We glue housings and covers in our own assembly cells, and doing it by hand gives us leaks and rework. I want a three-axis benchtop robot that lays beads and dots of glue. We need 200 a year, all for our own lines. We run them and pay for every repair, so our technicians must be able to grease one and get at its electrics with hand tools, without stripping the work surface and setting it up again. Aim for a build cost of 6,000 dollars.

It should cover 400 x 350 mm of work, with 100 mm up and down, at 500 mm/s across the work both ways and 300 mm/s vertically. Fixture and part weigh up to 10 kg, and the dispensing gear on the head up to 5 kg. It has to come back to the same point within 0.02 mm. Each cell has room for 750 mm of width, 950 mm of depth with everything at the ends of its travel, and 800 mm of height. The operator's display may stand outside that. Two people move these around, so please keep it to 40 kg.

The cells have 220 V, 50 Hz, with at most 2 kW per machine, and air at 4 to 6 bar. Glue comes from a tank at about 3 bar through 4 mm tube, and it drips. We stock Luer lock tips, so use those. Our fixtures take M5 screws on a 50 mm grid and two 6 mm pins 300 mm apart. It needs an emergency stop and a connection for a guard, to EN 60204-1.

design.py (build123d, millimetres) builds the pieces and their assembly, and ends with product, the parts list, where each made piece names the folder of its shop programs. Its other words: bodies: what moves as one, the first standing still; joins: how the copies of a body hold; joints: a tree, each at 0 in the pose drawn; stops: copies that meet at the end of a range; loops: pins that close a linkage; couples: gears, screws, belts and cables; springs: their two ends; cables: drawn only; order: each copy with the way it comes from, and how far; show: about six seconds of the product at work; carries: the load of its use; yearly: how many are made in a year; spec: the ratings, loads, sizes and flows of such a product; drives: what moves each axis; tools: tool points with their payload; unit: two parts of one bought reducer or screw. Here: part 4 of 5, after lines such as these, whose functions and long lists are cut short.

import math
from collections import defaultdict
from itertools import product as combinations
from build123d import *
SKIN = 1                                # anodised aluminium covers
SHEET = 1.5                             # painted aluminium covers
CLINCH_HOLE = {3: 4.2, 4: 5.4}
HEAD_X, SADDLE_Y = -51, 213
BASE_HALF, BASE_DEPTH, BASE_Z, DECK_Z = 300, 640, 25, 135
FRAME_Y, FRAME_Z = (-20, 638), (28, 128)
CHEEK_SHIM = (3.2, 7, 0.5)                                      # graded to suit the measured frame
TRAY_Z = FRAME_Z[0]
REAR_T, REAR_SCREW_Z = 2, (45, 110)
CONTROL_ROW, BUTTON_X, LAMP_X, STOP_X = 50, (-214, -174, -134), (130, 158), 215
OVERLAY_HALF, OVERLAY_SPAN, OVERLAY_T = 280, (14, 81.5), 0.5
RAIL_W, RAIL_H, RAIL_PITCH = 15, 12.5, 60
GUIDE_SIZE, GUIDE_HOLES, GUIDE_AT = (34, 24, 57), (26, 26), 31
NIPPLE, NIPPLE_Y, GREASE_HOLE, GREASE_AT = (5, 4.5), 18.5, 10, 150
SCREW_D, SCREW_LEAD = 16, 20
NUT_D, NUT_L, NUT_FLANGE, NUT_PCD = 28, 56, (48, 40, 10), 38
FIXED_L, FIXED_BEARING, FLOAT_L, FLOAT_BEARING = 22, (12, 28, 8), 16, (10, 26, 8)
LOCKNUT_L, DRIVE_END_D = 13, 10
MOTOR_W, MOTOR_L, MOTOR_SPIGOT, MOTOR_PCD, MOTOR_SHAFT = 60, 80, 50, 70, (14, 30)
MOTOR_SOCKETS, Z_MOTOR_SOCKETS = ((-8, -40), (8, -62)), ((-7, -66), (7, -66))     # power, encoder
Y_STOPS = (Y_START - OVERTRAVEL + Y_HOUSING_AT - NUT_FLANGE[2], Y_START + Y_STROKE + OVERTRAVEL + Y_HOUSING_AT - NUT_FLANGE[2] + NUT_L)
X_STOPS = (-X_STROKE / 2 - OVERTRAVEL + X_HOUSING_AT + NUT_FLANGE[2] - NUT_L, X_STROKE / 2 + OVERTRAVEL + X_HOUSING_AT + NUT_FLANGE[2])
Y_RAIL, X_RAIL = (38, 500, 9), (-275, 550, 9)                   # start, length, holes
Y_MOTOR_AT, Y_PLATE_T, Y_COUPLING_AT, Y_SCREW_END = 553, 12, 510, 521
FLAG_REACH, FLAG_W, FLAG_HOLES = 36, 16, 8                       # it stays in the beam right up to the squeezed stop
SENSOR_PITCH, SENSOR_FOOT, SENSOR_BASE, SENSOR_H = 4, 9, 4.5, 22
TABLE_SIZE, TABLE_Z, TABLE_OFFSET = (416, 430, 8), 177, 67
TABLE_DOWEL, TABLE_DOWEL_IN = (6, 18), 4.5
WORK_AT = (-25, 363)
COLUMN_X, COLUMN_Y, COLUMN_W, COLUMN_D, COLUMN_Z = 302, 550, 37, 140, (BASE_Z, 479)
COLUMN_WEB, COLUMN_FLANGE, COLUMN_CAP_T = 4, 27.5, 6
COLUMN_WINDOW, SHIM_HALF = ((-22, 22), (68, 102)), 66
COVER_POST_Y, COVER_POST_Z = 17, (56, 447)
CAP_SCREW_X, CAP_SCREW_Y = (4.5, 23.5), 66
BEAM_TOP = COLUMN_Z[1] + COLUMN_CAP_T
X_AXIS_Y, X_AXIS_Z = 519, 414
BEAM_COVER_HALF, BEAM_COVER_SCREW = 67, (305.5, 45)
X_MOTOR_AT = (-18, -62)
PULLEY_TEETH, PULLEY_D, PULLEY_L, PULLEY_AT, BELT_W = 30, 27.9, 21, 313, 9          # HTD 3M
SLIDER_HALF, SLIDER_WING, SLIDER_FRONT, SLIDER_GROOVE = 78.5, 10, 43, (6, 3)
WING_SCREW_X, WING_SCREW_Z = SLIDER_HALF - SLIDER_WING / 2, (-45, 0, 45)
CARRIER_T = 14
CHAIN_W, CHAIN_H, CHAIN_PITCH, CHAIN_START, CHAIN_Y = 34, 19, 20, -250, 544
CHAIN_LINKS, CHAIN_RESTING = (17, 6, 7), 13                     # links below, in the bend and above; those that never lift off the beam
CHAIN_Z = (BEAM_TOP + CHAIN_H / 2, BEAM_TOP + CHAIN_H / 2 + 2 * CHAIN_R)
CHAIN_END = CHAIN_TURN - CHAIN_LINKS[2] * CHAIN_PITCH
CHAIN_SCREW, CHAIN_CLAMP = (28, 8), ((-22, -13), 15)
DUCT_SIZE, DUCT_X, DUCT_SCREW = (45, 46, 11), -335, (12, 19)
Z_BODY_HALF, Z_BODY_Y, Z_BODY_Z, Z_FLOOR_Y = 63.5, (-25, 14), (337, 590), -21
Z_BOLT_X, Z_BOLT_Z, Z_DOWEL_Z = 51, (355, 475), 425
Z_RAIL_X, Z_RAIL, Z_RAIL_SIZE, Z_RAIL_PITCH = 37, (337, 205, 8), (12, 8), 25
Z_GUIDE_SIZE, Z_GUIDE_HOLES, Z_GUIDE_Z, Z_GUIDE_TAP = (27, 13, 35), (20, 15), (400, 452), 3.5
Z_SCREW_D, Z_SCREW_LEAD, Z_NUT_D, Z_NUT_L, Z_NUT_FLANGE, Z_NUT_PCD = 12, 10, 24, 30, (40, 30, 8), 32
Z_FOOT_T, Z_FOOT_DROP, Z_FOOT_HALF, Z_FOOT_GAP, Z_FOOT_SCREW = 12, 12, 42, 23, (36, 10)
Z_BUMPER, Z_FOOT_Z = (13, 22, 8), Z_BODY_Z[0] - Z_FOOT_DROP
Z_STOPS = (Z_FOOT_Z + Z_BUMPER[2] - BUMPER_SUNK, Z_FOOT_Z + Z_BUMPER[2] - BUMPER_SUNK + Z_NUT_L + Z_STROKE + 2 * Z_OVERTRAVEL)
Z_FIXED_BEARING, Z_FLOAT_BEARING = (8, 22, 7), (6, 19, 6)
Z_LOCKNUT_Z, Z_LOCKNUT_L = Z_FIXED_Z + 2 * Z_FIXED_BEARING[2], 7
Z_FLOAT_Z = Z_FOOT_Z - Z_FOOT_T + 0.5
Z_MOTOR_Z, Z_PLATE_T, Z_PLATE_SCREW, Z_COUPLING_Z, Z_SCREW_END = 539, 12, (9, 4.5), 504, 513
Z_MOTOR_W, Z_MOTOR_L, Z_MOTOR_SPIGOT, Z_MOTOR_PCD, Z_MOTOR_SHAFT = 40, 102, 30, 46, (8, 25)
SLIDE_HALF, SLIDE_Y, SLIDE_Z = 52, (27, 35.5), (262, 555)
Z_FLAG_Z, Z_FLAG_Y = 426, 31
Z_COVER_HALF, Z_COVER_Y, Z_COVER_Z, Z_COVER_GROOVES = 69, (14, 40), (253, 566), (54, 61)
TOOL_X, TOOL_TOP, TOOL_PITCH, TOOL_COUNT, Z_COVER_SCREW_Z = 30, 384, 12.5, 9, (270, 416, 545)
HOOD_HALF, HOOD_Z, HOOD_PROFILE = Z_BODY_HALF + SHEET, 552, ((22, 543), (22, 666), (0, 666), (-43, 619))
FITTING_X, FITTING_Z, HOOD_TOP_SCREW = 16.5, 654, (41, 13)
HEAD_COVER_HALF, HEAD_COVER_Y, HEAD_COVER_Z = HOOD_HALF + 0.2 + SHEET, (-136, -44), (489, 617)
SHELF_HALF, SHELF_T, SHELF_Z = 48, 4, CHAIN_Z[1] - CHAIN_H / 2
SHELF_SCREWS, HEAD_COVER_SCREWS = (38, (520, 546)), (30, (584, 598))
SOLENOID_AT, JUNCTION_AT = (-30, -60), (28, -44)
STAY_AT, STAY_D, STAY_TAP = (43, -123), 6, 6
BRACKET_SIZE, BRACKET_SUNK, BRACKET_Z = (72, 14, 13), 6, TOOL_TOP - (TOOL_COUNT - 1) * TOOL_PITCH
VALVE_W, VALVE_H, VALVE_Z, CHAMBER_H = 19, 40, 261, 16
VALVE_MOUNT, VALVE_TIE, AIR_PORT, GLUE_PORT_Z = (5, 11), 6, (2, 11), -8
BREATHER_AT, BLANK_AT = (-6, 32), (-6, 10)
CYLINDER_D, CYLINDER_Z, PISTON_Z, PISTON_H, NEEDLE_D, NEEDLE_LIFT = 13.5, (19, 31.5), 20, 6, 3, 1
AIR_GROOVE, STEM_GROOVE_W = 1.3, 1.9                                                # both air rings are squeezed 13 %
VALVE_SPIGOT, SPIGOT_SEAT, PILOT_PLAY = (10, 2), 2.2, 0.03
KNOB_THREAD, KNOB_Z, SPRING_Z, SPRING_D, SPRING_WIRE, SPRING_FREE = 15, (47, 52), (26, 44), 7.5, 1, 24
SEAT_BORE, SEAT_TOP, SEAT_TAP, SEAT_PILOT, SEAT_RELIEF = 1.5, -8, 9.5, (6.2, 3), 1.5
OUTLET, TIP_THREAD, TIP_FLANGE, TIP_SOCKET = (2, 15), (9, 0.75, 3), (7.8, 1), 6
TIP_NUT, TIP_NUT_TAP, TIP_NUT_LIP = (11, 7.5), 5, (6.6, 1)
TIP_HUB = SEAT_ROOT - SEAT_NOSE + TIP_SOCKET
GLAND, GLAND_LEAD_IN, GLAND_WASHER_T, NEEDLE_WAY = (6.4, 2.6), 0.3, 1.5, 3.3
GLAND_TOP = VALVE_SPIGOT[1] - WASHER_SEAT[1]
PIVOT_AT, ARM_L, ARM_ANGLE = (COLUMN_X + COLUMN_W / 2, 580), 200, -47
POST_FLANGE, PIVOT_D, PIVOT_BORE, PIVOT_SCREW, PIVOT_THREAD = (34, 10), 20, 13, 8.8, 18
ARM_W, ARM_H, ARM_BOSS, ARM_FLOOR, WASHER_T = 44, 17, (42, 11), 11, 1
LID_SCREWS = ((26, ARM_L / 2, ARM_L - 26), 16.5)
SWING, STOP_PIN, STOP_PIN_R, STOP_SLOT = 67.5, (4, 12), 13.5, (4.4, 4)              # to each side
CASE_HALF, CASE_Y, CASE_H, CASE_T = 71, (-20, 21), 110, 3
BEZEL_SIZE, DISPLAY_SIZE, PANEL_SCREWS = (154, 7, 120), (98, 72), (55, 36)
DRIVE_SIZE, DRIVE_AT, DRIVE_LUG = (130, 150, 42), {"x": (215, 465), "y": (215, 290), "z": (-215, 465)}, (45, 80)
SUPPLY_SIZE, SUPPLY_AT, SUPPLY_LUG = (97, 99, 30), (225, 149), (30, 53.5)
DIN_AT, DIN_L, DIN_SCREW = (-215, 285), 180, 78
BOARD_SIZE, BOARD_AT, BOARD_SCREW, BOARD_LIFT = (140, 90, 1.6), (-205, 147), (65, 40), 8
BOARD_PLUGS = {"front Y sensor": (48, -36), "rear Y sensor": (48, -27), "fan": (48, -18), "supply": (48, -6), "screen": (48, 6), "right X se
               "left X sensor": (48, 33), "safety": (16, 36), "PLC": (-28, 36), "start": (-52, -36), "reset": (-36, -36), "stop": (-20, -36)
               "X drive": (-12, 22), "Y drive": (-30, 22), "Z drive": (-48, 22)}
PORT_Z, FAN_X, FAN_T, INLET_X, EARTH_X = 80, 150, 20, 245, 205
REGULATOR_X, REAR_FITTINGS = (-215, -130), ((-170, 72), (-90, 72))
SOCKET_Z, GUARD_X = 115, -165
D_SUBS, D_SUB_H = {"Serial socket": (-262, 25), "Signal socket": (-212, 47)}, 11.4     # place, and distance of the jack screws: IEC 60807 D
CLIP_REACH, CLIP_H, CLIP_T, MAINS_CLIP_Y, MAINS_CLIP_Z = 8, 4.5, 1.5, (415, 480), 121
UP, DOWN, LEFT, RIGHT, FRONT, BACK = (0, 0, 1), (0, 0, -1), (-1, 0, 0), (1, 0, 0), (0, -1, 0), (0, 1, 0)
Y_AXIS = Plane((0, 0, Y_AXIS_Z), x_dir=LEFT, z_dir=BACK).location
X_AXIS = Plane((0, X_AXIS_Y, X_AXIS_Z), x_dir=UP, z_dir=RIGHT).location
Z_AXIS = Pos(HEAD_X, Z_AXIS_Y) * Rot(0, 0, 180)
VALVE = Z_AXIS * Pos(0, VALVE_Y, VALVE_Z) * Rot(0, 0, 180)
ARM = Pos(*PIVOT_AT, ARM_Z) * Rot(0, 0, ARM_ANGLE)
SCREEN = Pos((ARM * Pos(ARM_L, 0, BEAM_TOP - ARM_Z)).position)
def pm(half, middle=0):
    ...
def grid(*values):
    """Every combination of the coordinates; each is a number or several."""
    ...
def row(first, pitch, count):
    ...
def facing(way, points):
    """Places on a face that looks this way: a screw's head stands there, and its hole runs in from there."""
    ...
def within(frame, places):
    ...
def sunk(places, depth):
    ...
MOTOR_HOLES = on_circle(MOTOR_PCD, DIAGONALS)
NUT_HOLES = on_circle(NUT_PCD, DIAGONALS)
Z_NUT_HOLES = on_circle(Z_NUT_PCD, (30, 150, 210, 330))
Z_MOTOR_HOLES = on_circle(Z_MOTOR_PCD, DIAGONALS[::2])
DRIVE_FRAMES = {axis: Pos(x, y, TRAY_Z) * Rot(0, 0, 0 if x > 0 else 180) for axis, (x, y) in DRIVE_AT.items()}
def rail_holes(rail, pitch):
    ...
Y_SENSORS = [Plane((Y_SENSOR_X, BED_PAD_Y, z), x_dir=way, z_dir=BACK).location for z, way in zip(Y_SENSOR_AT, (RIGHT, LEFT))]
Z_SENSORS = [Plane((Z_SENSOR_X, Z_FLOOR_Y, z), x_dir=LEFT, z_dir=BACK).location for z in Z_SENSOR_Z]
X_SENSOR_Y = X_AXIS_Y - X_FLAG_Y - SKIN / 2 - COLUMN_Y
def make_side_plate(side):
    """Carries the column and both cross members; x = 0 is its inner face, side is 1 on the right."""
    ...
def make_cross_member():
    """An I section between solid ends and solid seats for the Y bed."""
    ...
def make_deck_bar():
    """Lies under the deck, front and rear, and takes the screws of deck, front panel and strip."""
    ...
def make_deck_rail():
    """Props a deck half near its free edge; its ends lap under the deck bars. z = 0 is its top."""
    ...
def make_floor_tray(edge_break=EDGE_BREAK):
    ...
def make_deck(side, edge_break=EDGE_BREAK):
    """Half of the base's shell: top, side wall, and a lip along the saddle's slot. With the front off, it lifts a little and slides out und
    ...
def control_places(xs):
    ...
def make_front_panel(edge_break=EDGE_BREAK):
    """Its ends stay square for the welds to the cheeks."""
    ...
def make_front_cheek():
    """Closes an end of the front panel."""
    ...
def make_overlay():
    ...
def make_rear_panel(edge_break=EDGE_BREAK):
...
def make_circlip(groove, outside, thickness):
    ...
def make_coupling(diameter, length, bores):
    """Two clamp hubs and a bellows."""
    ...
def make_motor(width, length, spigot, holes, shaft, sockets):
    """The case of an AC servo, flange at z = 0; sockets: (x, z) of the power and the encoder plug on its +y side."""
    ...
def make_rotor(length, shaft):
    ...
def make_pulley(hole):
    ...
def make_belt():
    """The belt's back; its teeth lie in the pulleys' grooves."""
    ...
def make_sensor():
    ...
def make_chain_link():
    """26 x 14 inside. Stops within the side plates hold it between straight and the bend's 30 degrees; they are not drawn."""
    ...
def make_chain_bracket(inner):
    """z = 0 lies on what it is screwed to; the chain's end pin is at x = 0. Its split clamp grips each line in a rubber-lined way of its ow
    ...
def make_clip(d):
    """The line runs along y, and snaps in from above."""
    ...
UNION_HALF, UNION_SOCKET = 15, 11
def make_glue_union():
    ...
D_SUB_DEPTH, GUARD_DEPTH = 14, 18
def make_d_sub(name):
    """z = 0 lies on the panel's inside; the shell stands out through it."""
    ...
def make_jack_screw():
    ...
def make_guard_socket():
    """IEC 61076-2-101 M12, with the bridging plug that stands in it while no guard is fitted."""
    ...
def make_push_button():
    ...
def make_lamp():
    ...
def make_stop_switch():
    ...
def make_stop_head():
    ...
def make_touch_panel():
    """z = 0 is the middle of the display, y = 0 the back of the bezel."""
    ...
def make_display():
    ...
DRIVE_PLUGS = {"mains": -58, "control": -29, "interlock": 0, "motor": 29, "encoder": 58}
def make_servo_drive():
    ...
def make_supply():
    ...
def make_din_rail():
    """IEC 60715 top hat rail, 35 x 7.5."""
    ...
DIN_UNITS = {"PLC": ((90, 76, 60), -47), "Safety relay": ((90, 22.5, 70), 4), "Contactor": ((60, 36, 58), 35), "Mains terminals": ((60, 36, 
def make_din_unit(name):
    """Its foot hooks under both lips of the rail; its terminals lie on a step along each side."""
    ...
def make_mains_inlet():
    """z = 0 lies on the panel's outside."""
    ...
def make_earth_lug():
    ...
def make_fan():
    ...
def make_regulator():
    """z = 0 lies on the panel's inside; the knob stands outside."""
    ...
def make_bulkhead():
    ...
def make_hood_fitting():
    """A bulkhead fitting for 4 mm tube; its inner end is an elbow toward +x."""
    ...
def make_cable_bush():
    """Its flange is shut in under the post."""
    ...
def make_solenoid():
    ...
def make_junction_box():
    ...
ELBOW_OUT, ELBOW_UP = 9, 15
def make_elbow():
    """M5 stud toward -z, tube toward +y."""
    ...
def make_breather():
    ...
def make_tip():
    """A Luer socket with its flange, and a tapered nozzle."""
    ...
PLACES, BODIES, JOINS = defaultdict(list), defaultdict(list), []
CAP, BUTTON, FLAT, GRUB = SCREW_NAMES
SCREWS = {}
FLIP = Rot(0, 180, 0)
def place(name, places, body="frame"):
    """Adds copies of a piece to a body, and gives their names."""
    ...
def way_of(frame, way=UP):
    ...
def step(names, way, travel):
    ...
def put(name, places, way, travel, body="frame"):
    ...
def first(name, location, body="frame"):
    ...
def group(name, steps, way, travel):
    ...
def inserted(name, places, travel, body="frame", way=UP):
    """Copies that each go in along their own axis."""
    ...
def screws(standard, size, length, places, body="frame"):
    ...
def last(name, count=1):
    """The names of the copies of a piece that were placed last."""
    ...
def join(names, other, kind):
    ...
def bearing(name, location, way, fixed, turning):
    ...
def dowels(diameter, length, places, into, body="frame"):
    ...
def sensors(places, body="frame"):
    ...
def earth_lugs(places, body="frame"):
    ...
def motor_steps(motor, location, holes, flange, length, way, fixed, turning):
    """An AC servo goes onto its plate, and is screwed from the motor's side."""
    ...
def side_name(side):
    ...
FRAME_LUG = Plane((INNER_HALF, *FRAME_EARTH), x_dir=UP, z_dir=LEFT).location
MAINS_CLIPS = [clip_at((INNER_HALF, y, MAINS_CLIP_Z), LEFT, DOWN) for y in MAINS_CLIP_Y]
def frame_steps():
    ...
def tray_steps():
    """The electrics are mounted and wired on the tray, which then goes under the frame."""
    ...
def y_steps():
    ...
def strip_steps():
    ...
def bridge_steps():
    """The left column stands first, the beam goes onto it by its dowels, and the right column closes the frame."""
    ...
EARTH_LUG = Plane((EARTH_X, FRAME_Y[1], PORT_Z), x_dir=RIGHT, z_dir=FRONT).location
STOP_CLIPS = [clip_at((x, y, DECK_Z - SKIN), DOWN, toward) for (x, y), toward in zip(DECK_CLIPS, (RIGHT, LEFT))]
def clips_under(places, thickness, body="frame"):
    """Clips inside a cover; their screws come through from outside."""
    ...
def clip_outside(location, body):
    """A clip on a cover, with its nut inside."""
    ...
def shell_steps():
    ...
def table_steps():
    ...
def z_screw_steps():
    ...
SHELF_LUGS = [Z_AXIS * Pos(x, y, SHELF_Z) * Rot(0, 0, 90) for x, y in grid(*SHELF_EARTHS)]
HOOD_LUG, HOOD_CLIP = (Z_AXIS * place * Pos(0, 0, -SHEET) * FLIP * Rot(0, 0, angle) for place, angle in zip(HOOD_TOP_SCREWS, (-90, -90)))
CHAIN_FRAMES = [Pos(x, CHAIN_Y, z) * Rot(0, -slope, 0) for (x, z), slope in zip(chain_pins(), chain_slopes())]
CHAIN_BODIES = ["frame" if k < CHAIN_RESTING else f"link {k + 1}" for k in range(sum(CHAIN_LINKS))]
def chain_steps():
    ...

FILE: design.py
def z_unit_steps():
    steps = first("Z body", Z_AXIS, "head")
    for x in pm(Z_RAIL_X):
        steps += put("Z rail", Z_AXIS * Pos(x, Z_BODY_Y[1], Z_RAIL[0]), FRONT, 30, "head")
        steps += screws(CAP, 3, 10, within(Z_AXIS, facing(BACK, grid(x, Z_BODY_Y[1] + Z_RAIL_SIZE[1] - 4.5, rail_holes(Z_RAIL, Z_RAIL_PITCH)))), "head")
    steps += sensors(within(Z_AXIS, Z_SENSORS), "head")
    for z in Z_GUIDE_Z[::-1]:
        steps += put("Z guide block", [Z_AXIS * Pos(x, Z_BODY_Y[1], z) for x in pm(Z_RAIL_X)], DOWN, z - Z_RAIL[0] + 30, "slide")
    steps += group("Z screw", z_screw_steps(), FRONT, 60) + screws(FLAT, 4, 12, within(Z_AXIS, Z_BACK_SCREWS[0]), "head")
    foot = first("Z foot", Z_AXIS * Pos(0, 0, Z_FOOT_Z), "head") + put("Z bumper", Z_AXIS * Pos(0, 0, Z_STOPS[0] - Z_BUMPER[2]), UP, 20, "head")
    join(last("Z bumper"), "Z foot-1", "glue")
    steps += group("Z foot", foot, DOWN, 40)
    steps += screws(CAP, 4, 16, within(Z_AXIS, facing(DOWN, grid(pm(Z_FOOT_SCREW[0]), Z_FOOT_SCREW[1], Z_BODY_Z[0] - Z_FOOT_T + 4.5))), "head")
    steps += bearing("Bearing 626", Z_AXIS * Pos(0, 0, Z_FLOAT_Z), DOWN, "head", "z screw") + put("Circlip 6", Z_AXIS * Pos(0, 0, Z_FLOAT_Z - 0.7), DOWN, 15, "z screw")
    join(last("Bearing 708 inner ring", 2) + last("Bearing 626 inner ring"), "Z ball screw-1", "press")
    join(["Circlip 6-1"], "Z ball screw-1", "snap")
    plate = Z_AXIS * Pos(0, 0, Z_MOTOR_Z)
    steps += put("Z motor plate", plate, FRONT, 60, "head") + screws(FLAT, 4, 12, within(Z_AXIS, Z_BACK_SCREWS[1]), "head")
    steps += motor_steps("Servo 100 W", plate * Rot(180, 0, 0), [(x, -y) for x, y in Z_MOTOR_HOLES], Z_MOTOR_W / 10, 12, UP, "head", "z screw")
    join(["Z ball screw-1", "Servo 100 W rotor-1"], "Z coupling-1", "clamp")
    shelf = first("Chain shelf", Z_AXIS, "head") + put("Cover stay", Z_AXIS * Pos(*STAY_AT, SHELF_Z), UP, 20, "head")
    shelf += screws(BUTTON, 3, 8, within(Z_AXIS, facing(DOWN, [(*STAY_AT, SHELF_Z - SHELF_T)])), "head")
    shelf += earth_lugs(SHELF_LUGS, "head") + screws(CAP, 4, 6, sunk(SHELF_LUGS, -1.3), "head")
    steps += group("shelf", shelf, BACK, 30)
    steps += screws(BUTTON, 4, 8, within(Z_AXIS, facing(FRONT, grid(pm(SHELF_SCREWS[0]), Z_BODY_Y[0] - SHELF_T, SHELF_SCREWS[1]))), "head")
    steps += put("Solenoid valve", Z_AXIS * Pos(*SOLENOID_AT, SHELF_Z), UP, 40, "head") + put("Junction box", Z_AXIS * Pos(*JUNCTION_AT, SHELF_Z), UP, 40, "head")
    return steps + screws(CAP, 3, 6, within(Z_AXIS, sunk(facing(UP, SOLENOID_SCREWS), -3)), "head")


def head_steps():
    cover, carrier = Pos(0, COLUMN_Y - COLUMN_D / 2, X_AXIS_Z), X_AXIS * Pos(0, SLIDER_FRONT, HEAD_X)
    steps = put("Beam cover", cover, FRONT, 40) + screws(BUTTON, 3, 6, within(cover, facing(FRONT, grid(pm(BEAM_COVER_SCREW[0]), -SKIN, pm(BEAM_COVER_SCREW[1])))))
    steps += put("Head carrier", carrier, FRONT, 30, "head") + screws(CAP, 4, 16, within(carrier, facing(BACK, grid(pm(WING_SCREW_X), CARRIER_T - 4.5, WING_SCREW_Z))), "head")
    steps += dowels(4, 12, within(Z_AXIS, facing(BACK, grid(pm(Z_BOLT_X), Z_BODY_Y[0] - 8, Z_DOWEL_Z))), "Head carrier-1", "head")
    steps += group("Z unit", z_unit_steps(), FRONT, 130) + screws(CAP, 5, 12, within(Z_AXIS, facing(BACK, grid(pm(Z_BOLT_X), Z_FLOOR_Y, Z_BOLT_Z))), "head")
    steps += put("Slide plate", Z_AXIS, FRONT, 30, "slide") + screws(CAP, 3, 8, within(Z_AXIS, sunk(SLIDE_SCREWS[0], 3.5)), "slide")
    steps += screws(CAP, 4, 12, within(Z_AXIS, sunk(SLIDE_SCREWS[1], 4.5)), "slide")
    flag = Z_AXIS * Plane((SLIDE_HALF, Z_FLAG_Y, Z_FLAG_Z), x_dir=DOWN, z_dir=RIGHT).location
    steps += put("Flag", flag, FRONT, 60, "slide") + screws(CAP, 4, 8, within(flag, facing(UP, grid(pm(FLAG_HOLES), 0, SKIN))), "slide")
    steps += chain_steps()
    # One fitting carries the valve's air, the other is spare for a second valve.
    fittings = [Z_AXIS * Plane((x, HOOD_PROFILE[0][0], FITTING_Z), x_dir=LEFT, z_dir=BACK).location for x in pm(FITTING_X)]
    hood = first("Hood", Z_AXIS, "head") + inserted("Hood fitting", fittings, 30, "head") + inserted("Fitting nut", [p * Pos(0, 0, -SHEET) * FLIP for p in fittings], 16, "head")
    hood += screws(BUTTON, 4, 8, [Z_AXIS * HOOD_TOP_SCREWS[0]], "head") + earth_lugs([HOOD_LUG], "head") + put("Earth nut", HOOD_LUG * Pos(0, 0, 1.3), DOWN, 20, "head")
    hood += clips_under([HOOD_CLIP], SHEET, "head") + clip_outside(Z_AXIS * SLOPE_CLIP, "head")
    steps += group("hood", hood, UP, 130) + screws(BUTTON, 3, 6, within(Z_AXIS, hood_screws(HOOD_HALF)), "head")
    steps += group("head cover", first("Head cover", Z_AXIS, "head") + clip_outside(Z_AXIS * COVER_CLIP, "head"), UP, 200)
    steps += screws(BUTTON, 3, 6, [Z_AXIS * Pos(*STAY_AT, HEAD_COVER_Z[1])], "head")
    steps += screws(BUTTON, 3, 5, within(Z_AXIS, facing(FRONT, grid(pm(HEAD_COVER_SCREWS[0]), HEAD_COVER_Y[0], HEAD_COVER_SCREWS[1]))), "head")
    return steps + put("Z cover", Z_AXIS, FRONT, 40, "slide") + screws(FLAT, 4, 12, within(Z_AXIS, facing(BACK, grid(pm(TOOL_X), Z_COVER_Y[1], Z_COVER_SCREW_Z))), "slide")


AIR_ELBOW = VALVE * valve_front(AIR_PORT)
GLUE_ELBOW = VALVE * Plane((-VALVE_W / 2, 0, GLUE_PORT_Z), x_dir=FRONT, z_dir=LEFT).location


def valve_steps():
    bracket, piston = Z_AXIS * Pos(0, Z_COVER_Y[1], BRACKET_Z), VALVE * Pos(0, 0, PISTON_Z)
    plunger = first("Valve piston", piston, "needle") + put("Valve needle", VALVE, DOWN, 15, "needle") + put("Piston O ring", piston * Pos(0, 0, PISTON_H / 2), UP, 12, "needle")
    steps = first("Valve body", VALVE, "slide") + group("plunger", plunger, UP, 60) + put("Stem O ring", VALVE * Pos(0, 0, SPIGOT_SEAT + STEM_GROOVE_W / 2), DOWN, 20, "slide")
    chamber = first("Valve chamber", VALVE, "slide") + put("Glue O ring", VALVE * Pos(0, 0, GLAND_TOP - GLAND[1] / 2), UP, 10, "slide")
    chamber += put("Gland washer", VALVE * Pos(0, 0, GLAND_TOP), UP, 10, "slide")
    steps += group("chamber", chamber, DOWN, 20) + screws(CAP, 2.5, 18, within(VALVE, facing(DOWN, [(x, y, 3 - CHAMBER_H) for x, y in VALVE_TIES])), "slide")
    seat = first("Valve seat", VALVE, "slide") + put("Seat O ring", VALVE * Pos(0, 0, SEAT_PILOT[1] - SEAT_RELIEF / 2 - CHAMBER_H), UP, 10, "slide")
    steps += group("seat", seat, DOWN, 15) + put("Valve spring", VALVE * Pos(0, 0, SPRING_Z[0]), UP, 30, "slide")
    steps += group("knob", first("Stroke knob", VALVE, "slide") + put("Lock ring", VALVE * Pos(0, 0, VALVE_H), DOWN, 25, "slide"), UP, 30)
    steps += screws(BUTTON, 3, 5, [VALVE * valve_front(BLANK_AT)], "slide") + inserted("Valve elbow", [AIR_ELBOW, GLUE_ELBOW], 15, "slide") + put("Breather", VALVE * valve_front(BREATHER_AT), FRONT, 10, "slide")
    steps += put("Dispensing tip", VALVE, DOWN, 15, "slide") + put("Tip nut", VALVE * Pos(0, 0, TIP_HUB - TIP_FLANGE[1] - TIP_NUT_LIP[1]), DOWN, 30, "slide")
    steps += put("Valve bracket", bracket, BACK, 15, "slide")
    join(["Dispensing tip-1"], "Valve seat-1", "press")
    steps += screws(CAP, 3, 14, within(bracket, facing(FRONT, grid(pm(VALVE_MOUNT[0]), 3.5, VALVE_Z + VALVE_MOUNT[1] - BRACKET_Z))), "slide")
    return group("valve", steps, FRONT, 40) + screws(CAP, 4, 12, within(bracket, facing(BACK, grid(pm(TOOL_X), BRACKET_SIZE[1] - BRACKET_SUNK, 0))), "slide")


def post_steps(frame, body):
    """A post with its cable bush and stop pins, and the washer that the arm rides on."""
    flange = frame * Pos(0, 0, POST_FLANGE[1])
    steps = put("Cable bush", frame, UP, 20, body) + put("Pivot post", frame, UP, 20, body)
    steps += put("Stop pin", [flange * Pos(x, 0, STOP_PIN_OUT - STOP_PIN[1]) for x in STOP_PINS], UP, 30, body)
    join(last("Stop pin", 2), last("Pivot post")[0], "glue")               # retaining compound
    return steps + put("Friction washer", flange, UP, 30, body)


def pivot_steps(frame, body):
    """What goes over a post inside the arm: the upper washer and the ring nut."""
    floor = frame * Pos(0, 0, POST_FLANGE[1] + WASHER_T + ARM_FLOOR)
    return put("Thrust washer", floor, UP, 30, body) + put("Ring nut", floor * Pos(0, 0, WASHER_T), UP, 30, body)


def finishing_steps():
    steps, post = [], Pos(*PIVOT_AT, BEAM_TOP)
    for side in (-1, 1):
        column, out = column_frame(side), (side, 0, 0)
        steps += put("Column cover", column * Rot(0, 0, 90 - 90 * side), out, 30)
        steps += screws(BUTTON, 4, 8, within(column, facing(out, grid(side * COLUMN_W, pm(COVER_POST_Y), COVER_POST_Z))))
        cap = first(f"{side_name(side)} cap", column * Pos(0, 0, COLUMN_Z[1]))
        if side > 0:
            cap += post_steps(post, "frame") + screws(CAP, 4, 10, within(post, facing(DOWN, grid(pm(PIVOT_SCREW), pm(PIVOT_SCREW), -COLUMN_CAP_T))))
        else:
            duct = Pos(DUCT_X, COLUMN_Y, BEAM_TOP)
            cap += put("Cable cover", duct, UP, 20) + screws(BUTTON, 3, 16, within(duct, facing(UP, grid(DUCT_SCREW[0], pm(DUCT_SCREW[1]), DUCT_SIZE[2]))))
        steps += group(f"{side_name(side)} cap", cap, UP, 40)
        steps += screws(BUTTON, 3, 12, within(column, facing(UP, grid([side * x for x in CAP_SCREW_X], pm(CAP_SCREW_Y), BEAM_TOP))))
    steps += put("Screen arm", ARM, UP, 40, "arm") + pivot_steps(post, "frame")
    panel = SCREEN * Pos(0, CASE_Y[0], -CASE_H / 2)
    screen = first("Screen case", SCREEN, "screen") + post_steps(SCREEN, "screen")
    screen += screws(BUTTON, 4, 8, within(SCREEN, facing(DOWN, grid(pm(PIVOT_SCREW), pm(PIVOT_SCREW), -CASE_T))), "screen")
    screen += step(place("Touch panel", panel, "screen") + place("Touch panel glass", panel, "screen"), FRONT, 50)
    screen += screws(BUTTON, 3, 8, within(SCREEN, facing(BACK, grid(pm(PANEL_SCREWS[0]), CASE_Y[1], pm(PANEL_SCREWS[1], -CASE_H / 2)))), "screen")
    steps += group("screen", screen, DOWN, 40) + pivot_steps(SCREEN, "screen")
    steps += screws(CAP, 4, 12, within(ARM, sunk(LOCK_SCREWS, ARM_BOSS[0] / 2 - (PIVOT_D / 2 - 0.03) - 12)), "arm")
    lid = ARM * Pos(0, 0, ARM_BOSS[1] + ARM_H)
    steps += put("Arm lid", lid, UP, 20, "arm") + screws(BUTTON, 3, 6, within(lid, facing(UP, grid(LID_SCREWS[0], pm(LID_SCREWS[1]), SHEET))), "arm")
    steps += put("Workpiece", Pos(*WORK_AT, TABLE_Z), FRONT, 320, "table")
    join(["Workpiece-1"], "Table-1", "rests")
    return steps


ORDER = frame_steps() + tray_steps() + y_steps() + strip_steps() + bridge_steps() + table_steps() + shell_steps() + head_steps() + valve_steps() + finishing_steps()
HINGE_LOCKS = last("Cap screw M4x12", 2)


def copies(name, piece):
    return [location * piece for location in PLACES[name]]


def screw_copies(name):
    return copies(name, make_screw(*SCREWS[name]))


# ======== Cables and tubes

def spot(location, point=(0, 0, 0)):
    return [round(v, 3) for v in (location * Pos(point)).position]


def cable(d, finish, frame=(), **further):
    """A run through corners on one body after the other. A corner is rounded to three diameters, or to its fourth number."""
    corners = [(body, Vector(*p[:3]), p[3] if len(p) > 3 else 3.05 * d) for body, points in {"frame": frame, **further}.items() for p in points]
    ways = [(b[1] - a[1]).normalized() for a, b in zip(corners, corners[1:])]
    through = []
    for (body, at, radius), before, after in zip(corners, [ways[0], *ways], [*ways, ways[-1]]):
        reach = radius * math.tan(math.radians(before.get_angle(after)) / 2)
        for point, way in ((at - before * reach, before), (at + after * reach, after)):
            if not through or math.dist(point, through[-1][1]) > 0.5:
                through.append([body, [round(v, 2) for v in point], [round(v, 4) for v in way]])
    return {"d": d, "finish": finish, "through": through}


def two_leads(**runs):
    """A red and a black wire side by side."""
    return [cable(1.5, finish, **{body: [[v + shift for v in point] for point in points] for body, points in runs.items()}) for finish, shift in (("red plastic", -0.6), ("black plastic", 0.6))]


def moved(point, x=None, y=None, z=None):
    return tuple(old if new is None else new for old, new in zip(point, (x, y, z)))


def drive_plug(axis, plug):
    return spot(DRIVE_FRAMES[axis], (-DRIVE_SIZE[0] / 2 - 10, DRIVE_PLUGS[plug], 21))


def onto_board(plug, height):
    """Down into a plug of the interface board."""
    x, y = (a + b for a, b in zip(BOARD_AT, BOARD_PLUGS[plug]))
    return [(x, y, height), (x, y, TRAY_Z - SHEET + BOARD_LIFT + BOARD_SIZE[2])]


def under_bed(plug, start):
    """Down beside the Y bed, across under it, and over into the board."""
    y = onto_board(plug, 0)[0][1]
    return [moved(start, y=y), (start[0], y, UNDER_Z["sensors"]), (-112, y, UNDER_Z["sensors"]), (-112, y, 72), *onto_board(plug, 72)]


def under_to_drive(axis, plug, x, y):
    """From (x, y) along under the bed, in the layer of its kind, and out to a drive on the right."""
    end, z = drive_plug(axis, plug), UNDER_Z[plug]
    return [(x, y, z), moved(end, x=x, z=z), moved(end, x=88, z=z), moved(end, x=124), end]


def din_side(name, y, z):
    (length, _, _), at = DIN_UNITS[name]
    return (DIN_AT[0] + length / 2, DIN_AT[1] + at + y, z)


def onto_din(name, x, y, height):
    (_, _, top), at = DIN_UNITS[name]
    return [(DIN_AT[0] + x, DIN_AT[1] + at + y, z) for z in (height, TRAY_Z + top)]


def from_socket(x, depth, lane, name, y, drop=0):
    """From a socket of the rear panel, over the Z drive, and down to a unit on the rail."""
    above, end = onto_din(name, lane - DIN_AT[0], y, SOCKET_Z)
    return [*grid(x, (depth, depth - 20), SOCKET_Z), (lane, 540, SOCKET_Z), above, moved(end, z=end[2] - drop * DIN_UNITS[name][0][2])]


def through_clip(clip, ys=(-8, 8)):
    return [spot(clip, (CLIP_REACH, y, CLIP_H)) for y in ys]


def from_lug(lug, lead):
    return [spot(lug, (0, -14 - length, 1.8)) for length in (0, lead)]


def behind_panel(x, length, lead):
    """Out of the back of a button or lamp."""
    return [spot(control_places([x])[0], (0, 0, OVERLAY_T - depth)) for depth in (length, length + lead)]


def x_sensor_lead(side):
    """From the sensor through the web's slot, down the column, and in through its window."""
    y, foot = COLUMN_Y + X_SENSOR_Y + 5.5, X_AXIS_Z - SENSOR_FOOT - 4
    return [(side * x, y, z) for x, z in ((COLUMN_X - 2, foot), (COLUMN_X - 2, foot - 11), (RISER_X, foot - 11), (RISER_X, 220))] + grid(side * RISER_X, 532, (130, WINDOW_Z + 9))


def z_sensor_lead(k):
    return spot(Z_AXIS * Z_SENSORS[k], (0, SENSOR_FOOT + 4, 2))


def to_head(name, start, onward):
    """Through the left column's window, up under the cable cover, through both clamps and every link, and round the corner on the shelf."""
    d, finish, lane, corner = HEAD_LINES[name]
    y, clamp = CHAIN_Y + lane, CHAIN_CLAMP[0][0]
    climb = grid(-RISER_X, COLUMN_Y + lane, (WINDOW_Z, BEAM_TOP + 5.5)) + [(-COLUMN_X + 4, COLUMN_Y + lane, BEAM_TOP + 5.5), *grid((CHAIN_START + clamp - 5, CHAIN_START), y, CHAIN_Z[0])]
    line = cable(d, finish, [*start, *climb])
    line["through"] += [[body, spot(link, (CHAIN_PITCH / 2, lane, 0)), way_of(link, RIGHT)] for body, link in zip(CHAIN_BODIES, CHAIN_FRAMES)][CHAIN_RESTING - 1:]
    line["through"] += cable(d, finish, head=[*grid((CHAIN_END, corner), y, CHAIN_Z[1]), *onward])["through"]
    return line


def lane_y(name):
    return COLUMN_Y + HEAD_LINES[name][2]


def regulator_port(k, x, z):
    return (REGULATOR_X[k] + x, FRAME_Y[1] - 40, PORT_Z + z)


def union_port(k):
    return (REAR_FITTINGS[k][0], FRAME_Y[1] + REAR_T - 18, REAR_FITTINGS[k][1])


def rear_loop(a, b):
    return cable(4, BLUE, [a, moved(a, y=582), moved(b, y=582), b])


def into_elbow(elbow, height):
    x, y, z = spot(elbow, (0, ELBOW_UP, ELBOW_OUT))
    return [(x, y, z + height), (x, y, z - 6)]


POWER, SIGNAL, MOTOR, WHITE, BLUE, TUBE, EARTH = "black rubber", "grey plastic", "#d8741c plastic", "white plastic", "#2f8fd8 plastic", "#e4e6ee plastic", "#58a832 plastic"
RISER_X, WINDOW_Z = COLUMN_X + 22, sum(COLUMN_WINDOW[1]) / 2
UNDER_Z = {"sensors": 32, "mains": 39, "control": 46, "interlock": 53}
# diameter, finish, lane in the chain, and where it turns forward in the head
HEAD_LINES = {"air": (4, BLUE, -10.2, -85), "encoder": (5, WHITE, -4.9, -91), "motor": (5, WHITE, 0.9, -97), "signal": (4, WHITE, 6.2, -104), "earth": (3, EARTH, 10.5, -110)}
INLET = (INLET_X, FRAME_Y[1] + REAR_T - 42, PORT_Z + 8)
SUPPLY_STRIP = (SUPPLY_AT[0] - SUPPLY_SIZE[0] / 2 - 10, SUPPLY_AT[1], TRAY_Z + 12)
JUNCTION, SOLENOID = Z_AXIS * Pos(*JUNCTION_AT, SHELF_Z), Z_AXIS * Pos(*SOLENOID_AT, SHELF_Z)
AIR_FITTING = spot(Z_AXIS, (-FITTING_X, HOOD_PROFILE[0][0], FITTING_Z))
Y_SENSOR_ENDS = [spot(Y_AXIS * sensor, (0, SENSOR_FOOT + 4, 2)) for sensor in Y_SENSORS]
Y_MOTOR_PLUGS = [spot(Y_AXIS * Pos(0, 0, Y_MOTOR_AT) * FLIP, (x, MOTOR_W / 2 + 4, z + 7)) for x, z in MOTOR_SOCKETS]
X_MOTOR_PLUGS = [spot(X_AXIS * Pos(*X_MOTOR_AT, COLUMN_X + COLUMN_WEB) * Rot(0, 0, 90), (x, MOTOR_W / 2 + 4, z + 7)) for x, z in MOTOR_SOCKETS]
Z_MOTOR_PLUGS = [spot(Z_AXIS * Pos(0, 0, Z_MOTOR_Z) * Rot(180, 0, 0), (x, Z_MOTOR_W / 2 + 8, z)) for x, z in Z_MOTOR_SOCKETS]
ARM_LANE_Z = ARM_BOSS[1] + ARM_H - 3
MAINS_WAYS = [din_side("Mains terminals", y, UNDER_Z["mains"]) for y in row(-12, 8, 4)]
GLUE_CLIPS = within(Z_AXIS, (COVER_CLIP, SLOPE_CLIP))

MAINS_CABLES = [
    cable(6, POWER, [moved(INLET, x=245), moved(INLET, x=245, y=587), (245, 563, 113), *through_clip(MAINS_CLIPS[1], (-40,)), *through_clip(MAINS_CLIPS[0], (38,)),
                     *grid((225, 60), 377, UNDER_Z["mains"]), moved(MAINS_WAYS[2], x=0), MAINS_WAYS[2]]),
    cable(6, POWER, onto_din("Mains terminals", 8, -8, 108)[::-1] + onto_din("Contactor", 8, -11, 108)),
    cable(5, POWER, [MAINS_WAYS[0], moved(MAINS_WAYS[0], x=-40), moved(MAINS_WAYS[0], x=-40, y=178), moved(SUPPLY_STRIP, y=178, z=UNDER_Z["mains"])]),
    cable(6, POWER, [MAINS_WAYS[1], *under_to_drive("y", "mains", -20, MAINS_WAYS[1][1])]),
    cable(6, POWER, [MAINS_WAYS[3], *under_to_drive("x", "mains", -40, MAINS_WAYS[3][1])]),
    cable(6, POWER, [*onto_din("Mains terminals", 8, 9, 100)[::-1], moved(onto_din("Mains terminals", 8, 9, 100)[0], x=-84), moved(drive_plug("z", "mains"), x=-84), drive_plug("z", "mains")]),
]
EARTH_WIRES = [
    cable(2.5, EARTH, [moved(INLET, x=228, z=72), (228, 588, 72), (EARTH_X, 588, 55), *from_lug(EARTH_LUG, 11)[::-1]]),
    cable(2.5, EARTH, [moved(INLET, x=262, z=72), (262, 578, 72), *from_lug(FRAME_LUG, 23)[::-1]]),
    to_head("earth", [*onto_din("Mains terminals", -12, 9, 104)[::-1], *grid(-232, (420, lane_y("earth")), 104), (-255, lane_y("earth"), 104), (-280, lane_y("earth"), WINDOW_Z)],
            from_lug(SHELF_LUGS[1], 16)[::-1]),
    cable(3, EARTH, head=[*from_lug(SHELF_LUGS[0], 16), (-110, 490, 590), (-108, 470, 615), *through_clip(HOOD_CLIP, (-15, 24)), *from_lug(HOOD_LUG, 12)[::-1]]),
]
MOTOR_CABLES = [
    *[cable(d, finish, [end, moved(end, y=end[1] - 22), moved(end, x=x, y=end[1] - 22), moved(end, x=x, y=plug[1] + 40), moved(plug, x=x), plug])
      for d, finish, end, plug, x in zip((6, 5), (MOTOR, SIGNAL), Y_MOTOR_PLUGS, (drive_plug("y", "motor"), drive_plug("y", "encoder")), (92, 101))],
    *[cable(d, finish, [end, moved(end, x=RISER_X), moved(end, x=RISER_X, z=220), *grid(RISER_X, y, (130, z)), (x, y, z), moved(plug, x=x), plug])
      for d, finish, end, plug, (x, y, z) in zip((6, 5), (MOTOR, SIGNAL), X_MOTOR_PLUGS, (drive_plug("x", "motor"), drive_plug("x", "encoder")), ((110, 552, 86), (121, 544, 77)))],
    to_head("motor", [drive_plug("z", "motor"), moved(drive_plug("z", "motor"), x=-120), (-120, 470, WINDOW_Z), (-120, lane_y("motor"), WINDOW_Z)],
            [(-97, 500, 585), moved(Z_MOTOR_PLUGS[0], y=500, z=588), moved(Z_MOTOR_PLUGS[0], y=474), Z_MOTOR_PLUGS[0]]),
    to_head("encoder", [drive_plug("z", "encoder"), moved(drive_plug("z", "encoder"), x=-122), moved(drive_plug("z", "encoder"), x=-122, z=WINDOW_Z), (-160, 430, WINDOW_Z), (-160, lane_y("encoder"), WINDOW_Z)],
            [(-91, 505, 595), moved(Z_MOTOR_PLUGS[1], y=497), Z_MOTOR_PLUGS[1]]),
]
CONTROL_CABLES = [
    cable(5, POWER, [moved(SUPPLY_STRIP, y=141), (-112, 141, SUPPLY_STRIP[2]), (-112, 141, 74), *onto_board("supply", 74)]),
    cable(5, SIGNAL, onto_board("PLC", 106)[::-1] + onto_din("PLC", -10, -20, 106)),
    cable(3, SIGNAL, onto_board("safety", 109)[::-1] + onto_din("Safety relay", 2, 0, 109)),
    cable(3, SIGNAL, onto_din("Safety relay", -12, 0, 109)[::-1] + onto_din("Contactor", -12, -6, 109)),
    cable(4, SIGNAL, [din_side("PLC", -10, UNDER_Z["control"]), *under_to_drive("y", "control", 0, din_side("PLC", -10, 0)[1])]),
    cable(4, SIGNAL, [din_side("PLC", 20, UNDER_Z["control"]), moved(din_side("PLC", 20, UNDER_Z["control"]), x=-130), *under_to_drive("x", "control", -60, 300)]),
    cable(4, SIGNAL, [din_side("PLC", 30, 60), moved(din_side("PLC", 30, 60), x=-102), *grid(-102, (330, 455), 72), moved(drive_plug("z", "control"), x=-102), drive_plug("z", "control")]),
    cable(4, SIGNAL, [*onto_board("X drive", 74)[::-1], *grid((-197, -135), 192, 74), (-100, 205, UNDER_Z["interlock"]), *under_to_drive("x", "interlock", -70, 205)]),
    cable(4, SIGNAL, [*onto_board("Y drive", 62)[::-1], *grid((-212, -120), 192, 62), (-95, 192, UNDER_Z["interlock"]), *under_to_drive("y", "interlock", 20, 192)]),
    cable(4, SIGNAL, [*onto_board("Z drive", 86)[::-1], moved(onto_board("Z drive", 86)[0], y=194), (-92, 194, 86), (-92, 400, 80), moved(drive_plug("z", "interlock"), x=-92), drive_plug("z", "interlock")]),
    cable(4, SIGNAL, [*behind_panel(STOP_X, 42, 20), (170, 25, 105), (120, 13, 116), moved(through_clip(STOP_CLIPS[0])[0], y=13, z=116), *through_clip(STOP_CLIPS[0], (50, -20)), *through_clip(STOP_CLIPS[1], (-20,)),
                      *onto_din("Safety relay", 14, 0, DECK_Z - SKIN - CLIP_H)]),
    cable(4, SIGNAL, from_socket(D_SUBS["Serial socket"][0], FRAME_Y[1] - D_SUB_DEPTH, -253, "PLC", 24, 0.35)),
    cable(6, SIGNAL, from_socket(D_SUBS["Signal socket"][0], FRAME_Y[1] - D_SUB_DEPTH, -239, "PLC", 24)),
    cable(4, SIGNAL, from_socket(GUARD_X, FRAME_Y[1] + REAR_T - GUARD_DEPTH, -177, "Safety relay", 0, 0.35)),
    *[cable(3, SIGNAL, [*behind_panel(x, 32, 25), *onto_board(plug, 68)]) for x, plug in zip(BUTTON_X, ("start", "reset", "stop"))],
    *[cable(3, SIGNAL, [*behind_panel(x, 18, lead), moved(behind_panel(x, 18, lead)[1], x=lane), *onto_board(plug, 80)]) for x, plug, lead, lane in zip(LAMP_X, ("normal", "alarm"), (12, 22), (-118, -100))],
    *two_leads(frame=[(FAN_X - 26, FRAME_Y[1] - FAN_T, 63), (FAN_X - 26, 604, 63), (84, 604, 61), *under_bed("fan", (84, 0, 61))]),
    cable(3, SIGNAL, [Y_SENSOR_ENDS[0], moved(Y_SENSOR_ENDS[0], y=81), moved(Y_SENSOR_ENDS[0], x=92, y=81), *under_bed("front Y sensor", moved(Y_SENSOR_ENDS[0], x=92))]),
    cable(3, SIGNAL, [Y_SENSOR_ENDS[1], moved(Y_SENSOR_ENDS[1], y=495), moved(Y_SENSOR_ENDS[1], x=92, y=495), moved(Y_SENSOR_ENDS[1], x=84, y=440), *under_bed("rear Y sensor", moved(Y_SENSOR_ENDS[1], x=84))]),
    cable(3, SIGNAL, [*x_sensor_lead(1), (138, 532, WINDOW_Z + 9), *under_bed("right X sensor", (138, 0, WINDOW_Z + 9))]),
    cable(3, SIGNAL, [*x_sensor_lead(-1), (-270, 532, WINDOW_Z + 9), *grid(-270, (500, 230), 118), *onto_board("left X sensor", 118)]),
    cable(4, POWER, [*under_bed("screen", (131, 0, WINDOW_Z + 9))[::-1], *grid((131, RISER_X), 560, WINDOW_Z + 9), (RISER_X, 560, 130), *grid(RISER_X, 605, (220, 425)), (*PIVOT_AT, 460), (*PIVOT_AT, BEAM_TOP)],
          arm=[spot(ARM, (x, 0, ARM_LANE_Z)) for x in (0, ARM_L)], screen=[spot(SCREEN), spot(SCREEN, (0, 0, 14 - CASE_H / 2))]),
    to_head("signal", [*onto_board("head", 108)[::-1], *grid(-110, (200, 480), 108), (-110, lane_y("signal"), WINDOW_Z)], [spot(JUNCTION, (25, 0, 10)), spot(JUNCTION, (11, 0, 10))]),
    *two_leads(head=[spot(JUNCTION, (-11, -5, 9)), spot(SOLENOID, (7.5, 11, 9))]),
    cable(3, SIGNAL, head=[spot(JUNCTION, (0, 3, 14)), spot(JUNCTION, (0, 3, 38)), *[spot(Z_AXIS, (Z_MOTOR_W / 2 + x, -4, SHELF_Z + 38)) for x in (14, 0)]]),
    cable(3, SIGNAL, head=[z_sensor_lead(0), moved(z_sensor_lead(0), z=410), *[moved(z_sensor_lead(0), x=spot(JUNCTION, (7, 0, 0))[0], z=z) for z in (440, SHELF_Z + 34)],
                           *[spot(JUNCTION, (7, 6, z)) for z in (34, 14)]]),
    cable(3, SIGNAL, head=[z_sensor_lead(1), moved(z_sensor_lead(1), z=SHELF_Z + 38), *[spot(JUNCTION, (7, -3, z)) for z in (38, 14)]]),
]

TUBES = [
    rear_loop(union_port(0), regulator_port(0, 8, -8)), rear_loop(regulator_port(0, 8, 8), regulator_port(1, -8, 8)), rear_loop(regulator_port(1, 8, -8), union_port(1)),
    to_head("air", [regulator_port(0, -8, 8), moved(regulator_port(0, -8, 8), y=588), *grid(REGULATOR_X[0] - 8, (570, lane_y("air")), 97), (-255, lane_y("air"), 97), (-280, lane_y("air"), WINDOW_Z)],
            [moved(spot(SOLENOID, (0, -7, 10)), x=HEAD_LINES["air"][3]), spot(SOLENOID, (13.5, -7, 10))]),
    cable(4, BLUE, head=[spot(SOLENOID, (0, 7, 34)), spot(SOLENOID, (0, 7, 47)), (-10, 458, 612), moved(AIR_FITTING, x=-10, y=AIR_FITTING[1] + 10), moved(AIR_FITTING, x=AIR_FITTING[0] + 3, y=AIR_FITTING[1] + 10)]),
    # Both tubes bow out in front of the Z cover by what the slide needs to reach its lower stop
    cable(4, TUBE, head=[moved(AIR_FITTING, y=AIR_FITTING[1] - 22), (*moved(AIR_FITTING, y=372), 14), (-66, 304, 600, 70)], slide=[(-66, 294, 420, 200), *into_elbow(AIR_ELBOW, 24)]),
    # The glue tube lies outside in snap clips, with a free loop behind the head for the X stroke
    cable(4, TUBE, [*through_clip(GLUE_UNION, (UNION_SOCKET - UNION_HALF, -UNION_HALF - 10)), *through_clip(X_AXIS * BEAM_CLIPS[0], (60, 8)), (*through_clip(X_AXIS * BEAM_CLIPS[1], (-70,))[0], 55), (80, 715, 505, 55)],
          head=[(*moved(through_clip(GLUE_CLIPS[0])[0], x=15, y=715), 55), (*through_clip(GLUE_CLIPS[0], (-55,))[0], 60), (*through_clip(GLUE_CLIPS[0], (20,))[0], 40),
                *through_clip(GLUE_CLIPS[1], (-24.4, 22)), (-66, 441, 698, 24), (-42, 385, 698, 28), (-52, 360, 591, 100)],
          slide=[(-62, 335, 472, 100), (-72, 362, 355, 60), *into_elbow(GLUE_ELBOW, 30)]),
]


if __name__ == "__main__":
    assembly = Compound(children=[
        *copies("Cross member", make_cross_member()),  # Cross member
        *copies("Left side plate", make_side_plate(-1)),  # Left side plate
        *copies("Right side plate", make_side_plate(1)),  # Right side plate
        *copies("Earth lug", make_earth_lug()),  # Earth lug
        *copies("Toothed washer", make_ring((4.3, 8, 0.5))),  # Toothed washer
        *copies("Cable clip", make_clip(6)),  # Cable clip
        *copies("Floor tray", make_floor_tray()),  # Floor tray
        *copies("Clinch nut", make_clinch_nut()),  # Clinch nut
        *copies("Standoff", make_ring((3, CLINCH_HOLE[3], BOARD_LIFT))),  # Standoff
        *copies("Servo drive", make_servo_drive()),  # Servo drive
        *copies("Power supply", make_supply()),  # Power supply
        *copies("DIN rail", make_din_rail()),  # DIN rail
        *copies("PLC", make_din_unit("PLC")),  # PLC
        *copies("Safety relay", make_din_unit("Safety relay")),  # Safety relay
        *copies("Contactor", make_din_unit("Contactor")),  # Contactor
        *copies("Mains terminals", make_din_unit("Mains terminals")),  # Mains terminals
        *copies("Interface board", make_interface_board()),  # Interface board
        *copies("Foot nut", make_hex_nut(8, 13, 6.8)),  # Foot nut
        *copies("Foot", make_foot()),  # Foot
        *copies("Y bed", make_y_bed()),  # Y bed
        *copies("Y rail", make_rail(Y_RAIL, (RAIL_W, RAIL_H), RAIL_PITCH, 4, 5.3)),  # Y rail
        *copies("Y guide block", make_guide_block(GUIDE_SIZE, (RAIL_W, RAIL_H), GUIDE_HOLES, 4, 6, NIPPLE)),  # Y guide block
        *copies("Y ball screw", make_ball_screw(Y_STOPS, Y_SCREW_END)),  # Y ball screw
        *copies("Y ball nut", make_ball_nut(SCREW_D, NUT_D, NUT_L, NUT_FLANGE, NUT_HOLES, 5)),  # Y ball nut
        *copies("Nut housing", make_nut_housing()),  # Nut housing
        *copies("Fixed block", make_fixed_block()),  # Fixed block
        *copies("Bearing 7001 outer ring", make_outer_ring(FIXED_BEARING)),  # Bearing 7001 outer ring
        *copies("Bearing 7001 inner ring", make_inner_ring(FIXED_BEARING)),  # Bearing 7001 inner ring
        *copies("Bearing cap", make_bearing_cap()),  # Bearing cap
        *copies("Bumper", make_bumper()),  # Bumper
        *copies("Locknut M12", make_locknut(12, 17, 17, LOCKNUT_L)),  # Locknut M12
        *copies("Float block", make_float_block()),  # Float block
        *copies("Bearing 6000 outer ring", make_outer_ring(FLOAT_BEARING)),  # Bearing 6000 outer ring
        *copies("Bearing 6000 inner ring", make_inner_ring(FLOAT_BEARING)),  # Bearing 6000 inner ring
        *copies("Circlip 10", make_circlip(9.6, 14, 1)),  # Circlip 10
        *copies("Y coupling", make_coupling(30, 32, (DRIVE_END_D, MOTOR_SHAFT[0]))),  # Y coupling
        *copies("Y motor plate", make_y_motor_plate()),  # Y motor plate
        *copies("Servo 200 W case", make_motor(MOTOR_W, MOTOR_L, MOTOR_SPIGOT, MOTOR_HOLES, MOTOR_SHAFT, MOTOR_SOCKETS)),  # Servo 200 W case
        *copies("Servo 200 W rotor", make_rotor(MOTOR_L, MOTOR_SHAFT)),  # Servo 200 W rotor
        *copies("Y carriage", make_y_carriage()),  # Y carriage
        *copies("Photo sensor", make_sensor()),  # Photo sensor
        *copies("Deck rail", make_deck_rail()),  # Deck rail
        *copies("Deck bar", make_deck_bar()),  # Deck bar
        *copies("Strip block", make_strip_block()),  # Strip block
        *copies("Cover strip", make_cover_strip()),  # Cover strip
        *copies("Saddle", make_saddle()),  # Saddle
        *copies("Flag", make_flag()),  # Flag
        *copies("Beam", make_beam()),  # Beam
        *copies("X rail", make_rail(X_RAIL, (RAIL_W, RAIL_H), RAIL_PITCH, 4, 5.3)),  # X rail
        *copies("X guide block", make_guide_block(GUIDE_SIZE, (RAIL_W, RAIL_H), GUIDE_HOLES, 4, 6, NIPPLE)),  # X guide block
        *copies("X ball screw", make_ball_screw(X_STOPS, PULLEY_AT + PULLEY_L)),  # X ball screw
        *copies("X ball nut", make_ball_nut(SCREW_D, NUT_D, NUT_L, NUT_FLANGE, NUT_HOLES, 5)),  # X ball nut
        *copies("X slider", make_x_slider()),  # X slider
        *copies("X flag", make_x_flag()),  # X flag
        *copies("Dowel 4x12", make_dowel(4, 12)),  # Dowel 4x12
        *copies("Tube clip", make_clip(4)),  # Tube clip
        *copies("Left column", make_column(-1)),  # Left column
        *copies("Right column", make_column(1)),  # Right column
        *copies("X motor plate", make_x_motor_plate()),  # X motor plate
        *copies("Screw pulley", make_pulley(DRIVE_END_D)),  # Screw pulley
        *copies("Motor pulley", make_pulley(MOTOR_SHAFT[0])),  # Motor pulley
        *copies("Belt", make_belt()),  # Belt
        *copies("Glue union", make_glue_union()),  # Glue union
        *copies("Column shim", make_column_shim()),  # Column shim
        *copies("Dowel 6x16", make_dowel(6, 16)),  # Dowel 6x16
        *copies("Window liner", make_window_liner()),  # Window liner
        *copies("Cover post", make_cover_post()),  # Cover post
        *copies("Rear panel", make_rear_panel()),  # Rear panel
        *copies("Mains inlet", make_mains_inlet()),  # Mains inlet
        *copies("Inlet nut", make_hex_nut(3, 5.5, 2.4)),  # Inlet nut
        *copies("Fan", make_fan()),  # Fan
        *copies("Fan nut", make_hex_nut(4, 7, 3.2)),  # Fan nut
        *copies("Earth nut", make_hex_nut(4, 7, 3.2)),  # Earth nut
        *copies("Filter regulator", make_regulator()),  # Filter regulator
        *copies("Regulator nut", make_panel_nut("Regulator nut")),  # Regulator nut
        *copies("Tank regulator", make_regulator()),  # Tank regulator
        *copies("Bulkhead union", make_bulkhead()),  # Bulkhead union
        *copies("Union nut", make_panel_nut("Union nut")),  # Union nut
        *copies("Guard socket", make_guard_socket()),  # Guard socket
        *copies("Serial socket", make_d_sub("Serial socket")),  # Serial socket
        *copies("Signal socket", make_d_sub("Signal socket")),  # Signal socket
        *copies("Jack screw", make_jack_screw()),  # Jack screw
        *copies("Left deck", make_deck(-1)),  # Left deck
        *copies("Clip nut", make_hex_nut(3, 5.5, 2.4)),  # Clip nut
        *copies("Right deck", make_deck(1)),  # Right deck
        *copies("Cheek shim", make_ring(CHEEK_SHIM)),  # Cheek shim
        *copies("Front panel", make_front_panel()),  # Front panel
        *copies("Front cheek", make_front_cheek()),  # Front cheek
        *copies("Overlay", make_overlay()),  # Overlay
        *copies("Push button", make_push_button()),  # Push button
        *copies("Button nut", make_panel_nut("Button nut")),  # Button nut
        *copies("Lamp", make_lamp()),  # Lamp
        *copies("Lamp nut", make_panel_nut("Lamp nut")),  # Lamp nut
        *copies("Emergency stop", make_stop_switch()),  # Emergency stop
        *copies("Emergency stop head", make_stop_head()),  # Emergency stop head
        *copies("Stop nut", make_panel_nut("Stop nut")),  # Stop nut
        *copies("Dowel 6x18", make_dowel(*TABLE_DOWEL)),  # Dowel 6x18
        *copies("Table post", make_table_post()),  # Table post
        *copies("Table", make_table()),  # Table
        *copies("Beam cover", make_beam_cover()),  # Beam cover
        *copies("Head carrier", make_head_carrier()),  # Head carrier
        *copies("Z body", make_z_body()),  # Z body
        *copies("Z rail", make_rail(Z_RAIL, Z_RAIL_SIZE, Z_RAIL_PITCH, 3, 4.5)),  # Z rail
        *copies("Z guide block", make_guide_block(Z_GUIDE_SIZE, Z_RAIL_SIZE, Z_GUIDE_HOLES, 3, Z_GUIDE_TAP)),  # Z guide block
        *copies("Z ball screw", make_z_ball_screw()),  # Z ball screw
        *copies("Z ball nut", make_ball_nut(Z_SCREW_D, Z_NUT_D, Z_NUT_L, Z_NUT_FLANGE, Z_NUT_HOLES, 4)),  # Z ball nut
        *copies("Z nut housing", make_z_nut_housing()),  # Z nut housing
        *copies("Z fixed block", make_z_fixed_block()),  # Z fixed block
        *copies("Bearing 708 outer ring", make_outer_ring(Z_FIXED_BEARING)),  # Bearing 708 outer ring
        *copies("Bearing 708 inner ring", make_inner_ring(Z_FIXED_BEARING)),  # Bearing 708 inner ring
        *copies("Z bearing cap", make_z_bearing_cap()),  # Z bearing cap
        *copies("Z bumper", make_z_bumper()),  # Z bumper
        *copies("Locknut M8", make_locknut(8, 12, 13, Z_LOCKNUT_L)),  # Locknut M8
        *copies("Z coupling", make_coupling(19, 20, (6, Z_MOTOR_SHAFT[0]))),  # Z coupling
        *copies("Z foot", make_z_foot()),  # Z foot
        *copies("Bearing 626 outer ring", make_outer_ring(Z_FLOAT_BEARING)),  # Bearing 626 outer ring
        *copies("Bearing 626 inner ring", make_inner_ring(Z_FLOAT_BEARING)),  # Bearing 626 inner ring
        *copies("Circlip 6", make_circlip(5.7, 9, 0.7)),  # Circlip 6
        *copies("Z motor plate", make_z_motor_plate()),  # Z motor plate
        *copies("Servo 100 W case", make_motor(Z_MOTOR_W, Z_MOTOR_L, Z_MOTOR_SPIGOT, [(x, -y) for x, y in Z_MOTOR_HOLES], Z_MOTOR_SHAFT, Z_MOTOR_SOCKETS)),  # Servo 100 W case
        *copies("Servo 100 W rotor", make_rotor(Z_MOTOR_L, Z_MOTOR_SHAFT)),  # Servo 100 W rotor
        *copies("Chain shelf", make_chain_shelf()),  # Chain shelf
        *copies("Cover stay", make_cover_stay()),  # Cover stay
        *copies("Solenoid valve", make_solenoid()),  # Solenoid valve
        *copies("Junction box", make_junction_box()),  # Junction box
        *copies("Slide plate", make_slide_plate()),  # Slide plate
        *copies("Fixed chain end", make_chain_bracket(False)),  # Fixed chain end
        *copies("Moving chain end", make_chain_bracket(True)),  # Moving chain end
        *copies("Chain link", make_chain_link()),  # Chain link
        *copies("Hood", make_hood()),  # Hood
        *copies("Hood fitting", make_hood_fitting()),  # Hood fitting
        *copies("Fitting nut", make_panel_nut("Fitting nut")),  # Fitting nut
        *copies("Head cover", make_head_cover()),  # Head cover
        *copies("Z cover", make_z_cover()),  # Z cover
        *copies("Valve piston", make_valve_piston()),  # Valve piston
        *copies("Valve needle", make_valve_needle()),  # Valve needle
        *copies("Piston O ring", make_o_ring(10.5, 1.5)),  # Piston O ring
        *copies("Valve body", make_valve_body()),  # Valve body
        *copies("Stem O ring", make_o_ring(3, 1.5)),  # Stem O ring
        *copies("Valve chamber", make_valve_chamber()),  # Valve chamber
        *copies("Glue O ring", make_o_ring(3, 2)),  # Glue O ring
        *copies("Gland washer", make_gland_washer()),  # Gland washer
        *copies("Valve seat", make_valve_seat()),  # Valve seat
        *copies("Seat O ring", make_o_ring(4.5, 1)),  # Seat O ring
        *copies("Valve spring", make_valve_spring()),  # Valve spring
        *copies("Stroke knob", make_stroke_knob()),  # Stroke knob
        *copies("Lock ring", make_lock_ring()),  # Lock ring
        *copies("Valve elbow", make_elbow()),  # Valve elbow
        *copies("Breather", make_breather()),  # Breather
        *copies("Dispensing tip", make_tip()),  # Dispensing tip
        *copies("Tip nut", make_tip_nut()),  # Tip nut
        *copies("Valve bracket", make_valve_bracket()),  # Valve bracket
        *copies("Column cover", make_column_cover()),  # Column cover
        *copies("Left cap", make_column_cap(-1)),  # Left cap
        *copies("Cable cover", make_cable_cover()),  # Cable cover
        *copies("Right cap", make_column_cap(1)),  # Right cap
        *copies("Cable bush", make_cable_bush()),  # Cable bush
        *copies("Pivot post", make_pivot_post()),  # Pivot post
        *copies("Stop pin", make_dowel(*STOP_PIN)),  # Stop pin
        *copies("Friction washer", make_friction_washer()),  # Friction washer
        *copies("Screen arm", make_screen_arm()),  # Screen arm
        *copies("Thrust washer", make_thrust_washer()),  # Thrust washer
        *copies("Ring nut", make_ring_nut()),  # Ring nut
        *copies("Screen case", make_screen_case()),  # Screen case
        *copies("Touch panel", make_touch_panel()),  # Touch panel
        *copies("Touch panel glass", make_display()),  # Touch panel glass
        *copies("Arm lid", make_arm_lid()),  # Arm lid
        *copies("Workpiece", make_workpiece()),  # Workpiece
        *screw_copies("Button screw M3x12"),  # Button screw M3x12
        *screw_copies("Button screw M3x16"),  # Button screw M3x16
        *screw_copies("Button screw M3x5"),  # Button screw M3x5
        *screw_copies("Button screw M3x6"),  # Button screw M3x6
        *screw_copies("Button screw M3x8"),  # Button screw M3x8
        *screw_copies("Button screw M4x10"),  # Button screw M4x10
        *screw_copies("Button screw M4x16"),  # Button screw M4x16
        *screw_copies("Button screw M4x30"),  # Button screw M4x30
        *screw_copies("Button screw M4x6"),  # Button screw M4x6
        *screw_copies("Button screw M4x8"),  # Button screw M4x8
        *screw_copies("Button screw M5x20"),  # Button screw M5x20
        *screw_copies("Cap screw M2.5x18"),  # Cap screw M2.5x18
        *screw_copies("Cap screw M3x10"),  # Cap screw M3x10
        *screw_copies("Cap screw M3x14"),  # Cap screw M3x14
        *screw_copies("Cap screw M3x20"),  # Cap screw M3x20
        *screw_copies("Cap screw M3x6"),  # Cap screw M3x6
        *screw_copies("Cap screw M3x8"),  # Cap screw M3x8
